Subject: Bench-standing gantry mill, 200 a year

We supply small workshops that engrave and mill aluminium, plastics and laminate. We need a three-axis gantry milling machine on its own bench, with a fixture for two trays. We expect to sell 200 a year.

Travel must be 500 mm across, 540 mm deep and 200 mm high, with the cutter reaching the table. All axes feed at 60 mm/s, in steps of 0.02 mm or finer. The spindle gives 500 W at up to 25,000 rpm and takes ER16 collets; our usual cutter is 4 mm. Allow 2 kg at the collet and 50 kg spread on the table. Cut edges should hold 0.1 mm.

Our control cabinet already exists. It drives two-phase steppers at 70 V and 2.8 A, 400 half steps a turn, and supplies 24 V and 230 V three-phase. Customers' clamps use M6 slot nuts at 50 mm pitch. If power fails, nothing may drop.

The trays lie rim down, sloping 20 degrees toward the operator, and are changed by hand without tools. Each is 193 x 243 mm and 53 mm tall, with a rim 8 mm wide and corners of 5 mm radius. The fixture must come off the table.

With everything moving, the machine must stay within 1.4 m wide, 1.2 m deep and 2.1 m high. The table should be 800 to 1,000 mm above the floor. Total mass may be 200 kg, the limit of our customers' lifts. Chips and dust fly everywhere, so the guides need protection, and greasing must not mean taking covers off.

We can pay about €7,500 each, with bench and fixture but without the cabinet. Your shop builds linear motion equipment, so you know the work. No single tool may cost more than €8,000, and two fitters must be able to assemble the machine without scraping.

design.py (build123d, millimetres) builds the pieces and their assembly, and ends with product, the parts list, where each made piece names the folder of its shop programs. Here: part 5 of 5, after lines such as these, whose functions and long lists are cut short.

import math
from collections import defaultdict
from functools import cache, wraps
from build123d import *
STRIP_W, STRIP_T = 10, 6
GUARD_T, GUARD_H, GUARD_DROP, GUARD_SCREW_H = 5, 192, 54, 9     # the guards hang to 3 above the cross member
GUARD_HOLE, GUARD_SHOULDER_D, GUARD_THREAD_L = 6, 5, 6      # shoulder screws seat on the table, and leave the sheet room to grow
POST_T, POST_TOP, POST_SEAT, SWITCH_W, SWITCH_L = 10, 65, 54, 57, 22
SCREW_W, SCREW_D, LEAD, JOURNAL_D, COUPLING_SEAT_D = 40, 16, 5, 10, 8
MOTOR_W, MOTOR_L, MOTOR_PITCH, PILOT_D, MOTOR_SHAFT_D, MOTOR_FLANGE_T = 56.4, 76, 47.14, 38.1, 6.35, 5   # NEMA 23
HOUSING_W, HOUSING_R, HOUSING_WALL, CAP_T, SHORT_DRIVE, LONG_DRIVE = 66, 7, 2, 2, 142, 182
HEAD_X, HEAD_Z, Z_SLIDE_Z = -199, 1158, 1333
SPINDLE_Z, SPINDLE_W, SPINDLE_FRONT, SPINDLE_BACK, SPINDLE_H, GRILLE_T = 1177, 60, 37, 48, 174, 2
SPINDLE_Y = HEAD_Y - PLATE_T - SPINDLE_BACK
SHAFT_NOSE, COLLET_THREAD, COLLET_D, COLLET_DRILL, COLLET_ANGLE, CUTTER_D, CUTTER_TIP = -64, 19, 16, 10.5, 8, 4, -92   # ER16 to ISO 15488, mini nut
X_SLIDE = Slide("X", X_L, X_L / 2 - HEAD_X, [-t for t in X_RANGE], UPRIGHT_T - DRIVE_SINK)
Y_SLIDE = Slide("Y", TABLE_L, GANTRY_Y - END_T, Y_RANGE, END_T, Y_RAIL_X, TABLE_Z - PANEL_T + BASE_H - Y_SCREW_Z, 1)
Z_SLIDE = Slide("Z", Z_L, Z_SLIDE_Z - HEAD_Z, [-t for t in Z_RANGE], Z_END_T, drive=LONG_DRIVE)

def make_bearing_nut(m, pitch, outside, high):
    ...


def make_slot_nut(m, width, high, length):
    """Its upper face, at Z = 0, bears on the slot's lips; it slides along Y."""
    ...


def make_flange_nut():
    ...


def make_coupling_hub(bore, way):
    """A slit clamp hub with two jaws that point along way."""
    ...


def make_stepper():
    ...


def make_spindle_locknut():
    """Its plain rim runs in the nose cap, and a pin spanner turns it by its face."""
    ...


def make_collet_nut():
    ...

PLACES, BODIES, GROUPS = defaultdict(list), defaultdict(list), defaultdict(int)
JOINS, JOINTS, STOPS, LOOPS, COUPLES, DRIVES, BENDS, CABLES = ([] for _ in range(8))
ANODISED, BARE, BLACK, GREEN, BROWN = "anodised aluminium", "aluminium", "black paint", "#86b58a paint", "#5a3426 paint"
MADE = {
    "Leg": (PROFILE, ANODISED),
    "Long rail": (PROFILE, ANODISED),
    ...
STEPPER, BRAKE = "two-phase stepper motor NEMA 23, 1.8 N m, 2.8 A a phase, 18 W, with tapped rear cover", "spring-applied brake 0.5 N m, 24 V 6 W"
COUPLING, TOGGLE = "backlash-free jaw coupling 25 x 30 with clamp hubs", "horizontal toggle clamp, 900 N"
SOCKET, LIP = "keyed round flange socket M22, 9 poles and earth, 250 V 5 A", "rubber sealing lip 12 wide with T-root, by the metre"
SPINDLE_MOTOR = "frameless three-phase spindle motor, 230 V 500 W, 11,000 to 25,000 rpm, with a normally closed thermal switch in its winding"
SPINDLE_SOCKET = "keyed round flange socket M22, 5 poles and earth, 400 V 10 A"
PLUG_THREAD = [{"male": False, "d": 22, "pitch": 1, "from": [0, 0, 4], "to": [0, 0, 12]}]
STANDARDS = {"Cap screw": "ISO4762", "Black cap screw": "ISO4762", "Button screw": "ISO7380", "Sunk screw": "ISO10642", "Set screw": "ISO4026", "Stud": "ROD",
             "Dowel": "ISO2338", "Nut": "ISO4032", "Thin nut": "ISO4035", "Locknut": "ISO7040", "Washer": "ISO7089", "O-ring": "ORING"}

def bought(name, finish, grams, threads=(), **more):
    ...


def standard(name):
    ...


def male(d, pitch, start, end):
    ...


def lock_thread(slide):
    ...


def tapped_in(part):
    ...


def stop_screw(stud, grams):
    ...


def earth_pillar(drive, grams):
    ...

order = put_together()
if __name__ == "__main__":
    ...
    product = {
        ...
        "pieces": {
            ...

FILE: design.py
            "Buffer M6x45": stop_screw(45, 11),
            "Proximity switch": bought("flush two-wire inductive proximity switch M8 x 22 with single leads, range 3, 24 V 300 mA, normally closed", "stainless steel", 8, male(8, 1, -0.5, -SWITCH_L)),
            "X ball screw": bought("ball screw 16 x 5 with preloaded flanged nut, X length", "steel", 1180, lock_thread(X_SLIDE)),
            "X ball nut": bought("ball screw 16 x 5 with preloaded flanged nut, X length", "steel", 190),
            "Y ball screw": bought("ball screw 16 x 5 with preloaded flanged nut, Y length", "steel", 1230, lock_thread(Y_SLIDE)),
            "Y ball nut": bought("ball screw 16 x 5 with preloaded flanged nut, Y length", "steel", 190),
            "Z ball screw": bought("ball screw 16 x 5 with preloaded flanged nut, Z length", "steel", 720, lock_thread(Z_SLIDE)),
            "Z ball nut": bought("ball screw 16 x 5 with preloaded flanged nut, Z length", "steel", 190),
            "X lip": bought(LIP, "black rubber", 24, material="rubber NBR"),
            "X counter lip": bought(LIP, "black rubber", 24, material="rubber NBR"),
            "Z lip": bought(LIP, "black rubber", 15, material="rubber NBR"),
            "Z counter lip": bought(LIP, "black rubber", 15, material="rubber NBR"),
            "Fixed bearing inner ring": bought("angular contact ball bearing 7000, 10 x 26 x 8", "steel", 5),
            "Fixed bearing outer ring": bought("angular contact ball bearing 7000, 10 x 26 x 8", "steel", 14),
            "Floating bearing inner ring": bought("sealed ball bearing 6000-2RS, 10 x 26 x 8", "steel", 5),
            "Floating bearing outer ring": bought("sealed ball bearing 6000-2RS, 10 x 26 x 8", "steel", 14),
            "Nose bearing inner ring": bought("sealed angular contact spindle bearing 71905, 25 x 42 x 9", "steel", 15),
            "Nose bearing outer ring": bought("sealed angular contact spindle bearing 71905, 25 x 42 x 9", "steel", 28),
            "Tail bearing inner ring": bought("shielded ball bearing 6001-2Z/C3, 12 x 28 x 8", "steel", 6),
            "Tail bearing outer ring": bought("shielded ball bearing 6001-2Z/C3, 12 x 28 x 8", "steel", 15),
            "Coupling screw hub": bought(COUPLING, BARE, 13, tapped_in(make_coupling_hub(COUPLING_SEAT_D, 1))),
            "Coupling spider": bought(COUPLING, "red plastic", 3),
            "Coupling motor hub": bought(COUPLING, BARE, 14, tapped_in(make_coupling_hub(MOTOR_SHAFT_D, -1))),
            "Stepper": bought(STEPPER, "black paint", 760, tapped_in(make_stepper())),
            "Stepper rotor": bought(STEPPER, "steel", 290),
            "Z stepper": bought(STEPPER + ", double shaft", "black paint", 760, tapped_in(make_stepper())),
            "Z stepper rotor": bought(STEPPER + ", double shaft", "steel", 310),
            "Brake": bought(BRAKE, "zinc steel", 170),
            "Brake disc": bought(BRAKE, "dark grey plastic", 12),
            "Short spacer": bought("nylon spacer 6 x 3.2 x 3", "white plastic", 0.1),
            "Long spacer": bought("nylon spacer 6 x 3.2 x 43", "white plastic", 1),
            "Short sleeve": bought("aluminium spacer 7 x 4.3 x 23", BARE, 1.5),
            "Long sleeve": bought("aluminium spacer 7 x 4.3 x 63", BARE, 4),
            "Short earth pillar": earth_pillar(SHORT_DRIVE, 3.3),
            "Long earth pillar": earth_pillar(LONG_DRIVE, 18),
            "Grommet 6": bought("ribbed rubber cable grommet for a 10 hole, cut to 6", "black rubber", 0.3, material="rubber NBR"),
            "Grommet 8": bought("ribbed rubber cable grommet for a 10 hole, cut to 8", "black rubber", 0.4, material="rubber NBR"),
            "Grommet 12": bought("ribbed rubber cable grommet for a 10 hole, cut to 12", "black rubber", 0.5, material="rubber NBR"),
            "Grommet 14": bought("ribbed rubber cable grommet for a 10 hole, cut to 14", "black rubber", 0.6, material="rubber NBR"),
            "Slot cover": bought("snap-in cover strip for a 6.5 slot, by the metre", "grey plastic", 14, material="TPE"),
            "Hole plug": bought("ribbed rubber blanking plug for an 8 hole", "grey rubber", 0.3, material="rubber NBR"),
            "Lead bush": bought("ribbed rubber cable grommet for a 5 hole", "black rubber", 0.07, material="rubber NBR"),
            "Funnel nipple": bought("funnel grease nipple DIN 3405, M5", "zinc steel", 1.5, male(5, 0.8, 0, -4.5)),
            "Angled nipple": bought("angled funnel grease nipple M5 on an extension of 38", "zinc steel", 15, male(5, 0.8, 0, -4.5)),
            "Chain end": bought("end bracket of an energy chain 30 x 10 inside, radius 60", "black plastic", 6),
            "Edge strip": bought("self-gripping rubber edge strip for 2 mm sheet, by the metre", "black rubber", 1.1, material="rubber EPDM"),
            "Cable clip": bought("nylon P-clip for 7 mm cable", "black plastic", 0.5),
            "Screw shim": bought("shim rings DIN 988, 19 x 26", "steel", 3.8),
            "Nose shim": bought("precision shim rings 37 x 42", "steel", 1.2),
            "Screw locknut": bought("self-locking bearing locknut M10 x 0.75, 18 x 5.2", "steel", 6, tapped_in(make_bearing_nut(JOURNAL_D, 0.75, 18, 5.2))),
            "Spindle socket": bought(SPINDLE_SOCKET, "black plastic", 22),
            "Head socket": bought(SPINDLE_SOCKET, "black plastic", 22, male(22, 1, 4, 12)),
            "Spindle plug": bought("keyed round straight plug M22, 5 poles and earth, 400 V 10 A", "black plastic", 35, PLUG_THREAD),
            "Earth lug": bought("crimp ring lug M4 for the earth core", "zinc steel", 0.6),
            "Lock washer": bought("toothed lock washer DIN 6798 for M4", "zinc steel", 0.14),
            "Cabinet socket": bought(SOCKET, "black plastic", 22),
            "Wave spring": bought("wave spring washer 23 x 27.6, 1.8 free, drawn as it sits", "blackened steel", 1),
            "Socket": bought(SOCKET, "black plastic", 22, male(22, 1, 4, 12)),
            "Plug": bought("keyed round angled plug M22, 9 poles and earth, 250 V 5 A", "black plastic", 30, PLUG_THREAD),
            "Stator": bought(SPINDLE_MOTOR, "copper", 820),
            "Rotor cage": bought(SPINDLE_MOTOR, "steel", 210),
            "Fan": bought("shaft impeller 50 x 13, PA6, balanced to G2.5", "white plastic", 7),
            "Spindle locknut": bought("precision locknut M22 x 1.5, 35 x 10, with face holes and axial locking pads", "steel", 44, tapped_in(make_spindle_locknut())),
            "Collet": bought("spring collet clamp ER16, 4 mm", "steel", 20),
            "Collet nut": bought("collet nut ER16 mini, M19 x 1", "blackened steel", 14, tapped_in(make_collet_nut())),
            "Cutter": bought("HSS-E end mill 4 x 38, two flutes", "steel", 3.4),
            "Cable gland": bought("cable gland M12 for 7 mm cable", "black plastic", 4, male(12, 1.5, 0, -8)),
            "Terminal strip": bought("finger-safe terminal strip, 3 poles, 400 V 10 A", "#e8e4d4 plastic", 9),
            "Drive rivet": bought("grooved drive rivet ISO 8746, 2 x 5", "zinc steel", 0.2),
            "Shoulder screw": bought(f"low-head socket shoulder screw M4 x {GUARD_THREAD_L}, shoulder {GUARD_SHOULDER_D} x {GUARD_T}", "zinc steel", 2.4, male(4, 0.7, 0, -GUARD_THREAD_L)),
            "Clamp base": bought(TOGGLE, "zinc steel", 56),
            "Clamp arm": bought(TOGGLE, "zinc steel", 38),
            "Clamp link": bought(TOGGLE, "zinc steel", 8),
            "Clamp handle": bought(TOGGLE, "zinc steel", 48),
            "Clamp grip": bought(TOGGLE, "#cc2a1c plastic", 16),
            "Flange nut M5": bought("flange nut M5", "zinc steel", 2, tapped_in(make_flange_nut())),
            "Slot nut M5": bought("slot nut M5, 10 x 6 x 20", "zinc steel", 8, tapped_in(make_slot_nut(5, STRIP_W, STRIP_T, 20))),
            "Slot nut M6": bought("slot nut M6, 10 x 5.7 x 20", "zinc steel", 7, tapped_in(make_slot_nut(6, STRIP_W, 5.7, 20))),
            "Slot nut M8": bought("slot nut M8 for slot 8", "zinc steel", 12, tapped_in(make_slot_nut(8, 13, 7, 22))),
            **{name: standard(name) for name in PLACES if name.rpartition(" ")[0] in STANDARDS and name not in MADE},
        },
        "bodies": BODIES,
        "joins": JOINS,
        "joints": JOINTS,
        "stops": STOPS,
        "loops": LOOPS,
        "couples": COUPLES,
        "bends": BENDS,
        "drives": DRIVES,
        "tools": [{"on": "Cutter-1", "at": [HEAD_X, SPINDLE_Y, SPINDLE_Z + CUTTER_TIP], "payload_kg": 2}],
        # The cabinet is left out, with the mains fuse and a fuse for each rail. It feeds the three sockets of the inlet box and the socket of the Y motor.
        # Its stop button, the spindle's thermal switch or a power cut drops a relay that cuts all three rails and lets the brake close; only the reset button pulls it in again.
        # 70 V, 3 x 2.8 A, from the three driver cards: X, Y and Z stepper, each by its axis cable, poles 6 to 9 of its socket and of J1, and header J2 of its axis board.
        # 24 V, 0.4 A, from the control supply: the two normally closed switches of each axis (fed from pole 3, headers J3 and J4, back on poles 4 and 5 to the limit inputs) and the Z brake (poles 1 and 2, the three-pole header J5, from the brake output).
        # 230 V three-phase, 2.2 A, from the inverter: the spindle, by poles 1 to 3 of a socket that takes no axis plug, its own cable, the plug at the head and the terminal strip. The fan sits on the spindle's shaft.
        # 24 V, 0.1 A, the relay's holding loop: through the stop button, and by poles 4 and 5 of the spindle's cable through the thermal switch, so that a hot spindle stops the feeds too and stays off.
        # Earth: a screw of its own in the inlet box, on each stepper's pillar and beside the spindle's terminal strip, each from the earth contact of its socket; a wire bonds the rear plate to the inlet box.
        "cables": CABLES,
        # Screws in the feed units, on the gantry and on the spindle that don't come coated are set with medium thread locker; earth screws and those of the guards and the terminal lid stay dry.
        "order": order,
        "show": [
            {"move": {"x": 60, "y": -44, "spindle": 1440}, "seconds": 0.7},
            {"move": {"z": -95, "spindle": 3600}, "seconds": 0.6},
            {"move": {"x": 40, "y": -104, "z": -118, "spindle": 5760}, "seconds": 0.7},
            {"move": {"z": 0, "spindle": 7200}, "seconds": 0.5},
            {"move": {"x": 340, "spindle": 9360}, "seconds": 0.9},
            {"move": {"z": -118, "spindle": 10800}, "seconds": 0.5},
            {"move": {"y": 36, "z": -67, "spindle": 12960}, "seconds": 0.8},
            {"move": {"y": 240, "z": 10, "spindle": 15120}, "seconds": 0.8},
            {"move": {"z": -184, "spindle": 17280}, "seconds": 0.8},
        ],
        "carries": [{"on": ["Table panel-1", "Table panel-2", "Table panel-3"], "newtons": 500}],
        "spec": {"grams": 170000, "volts": 230, "watts": 500},
    }
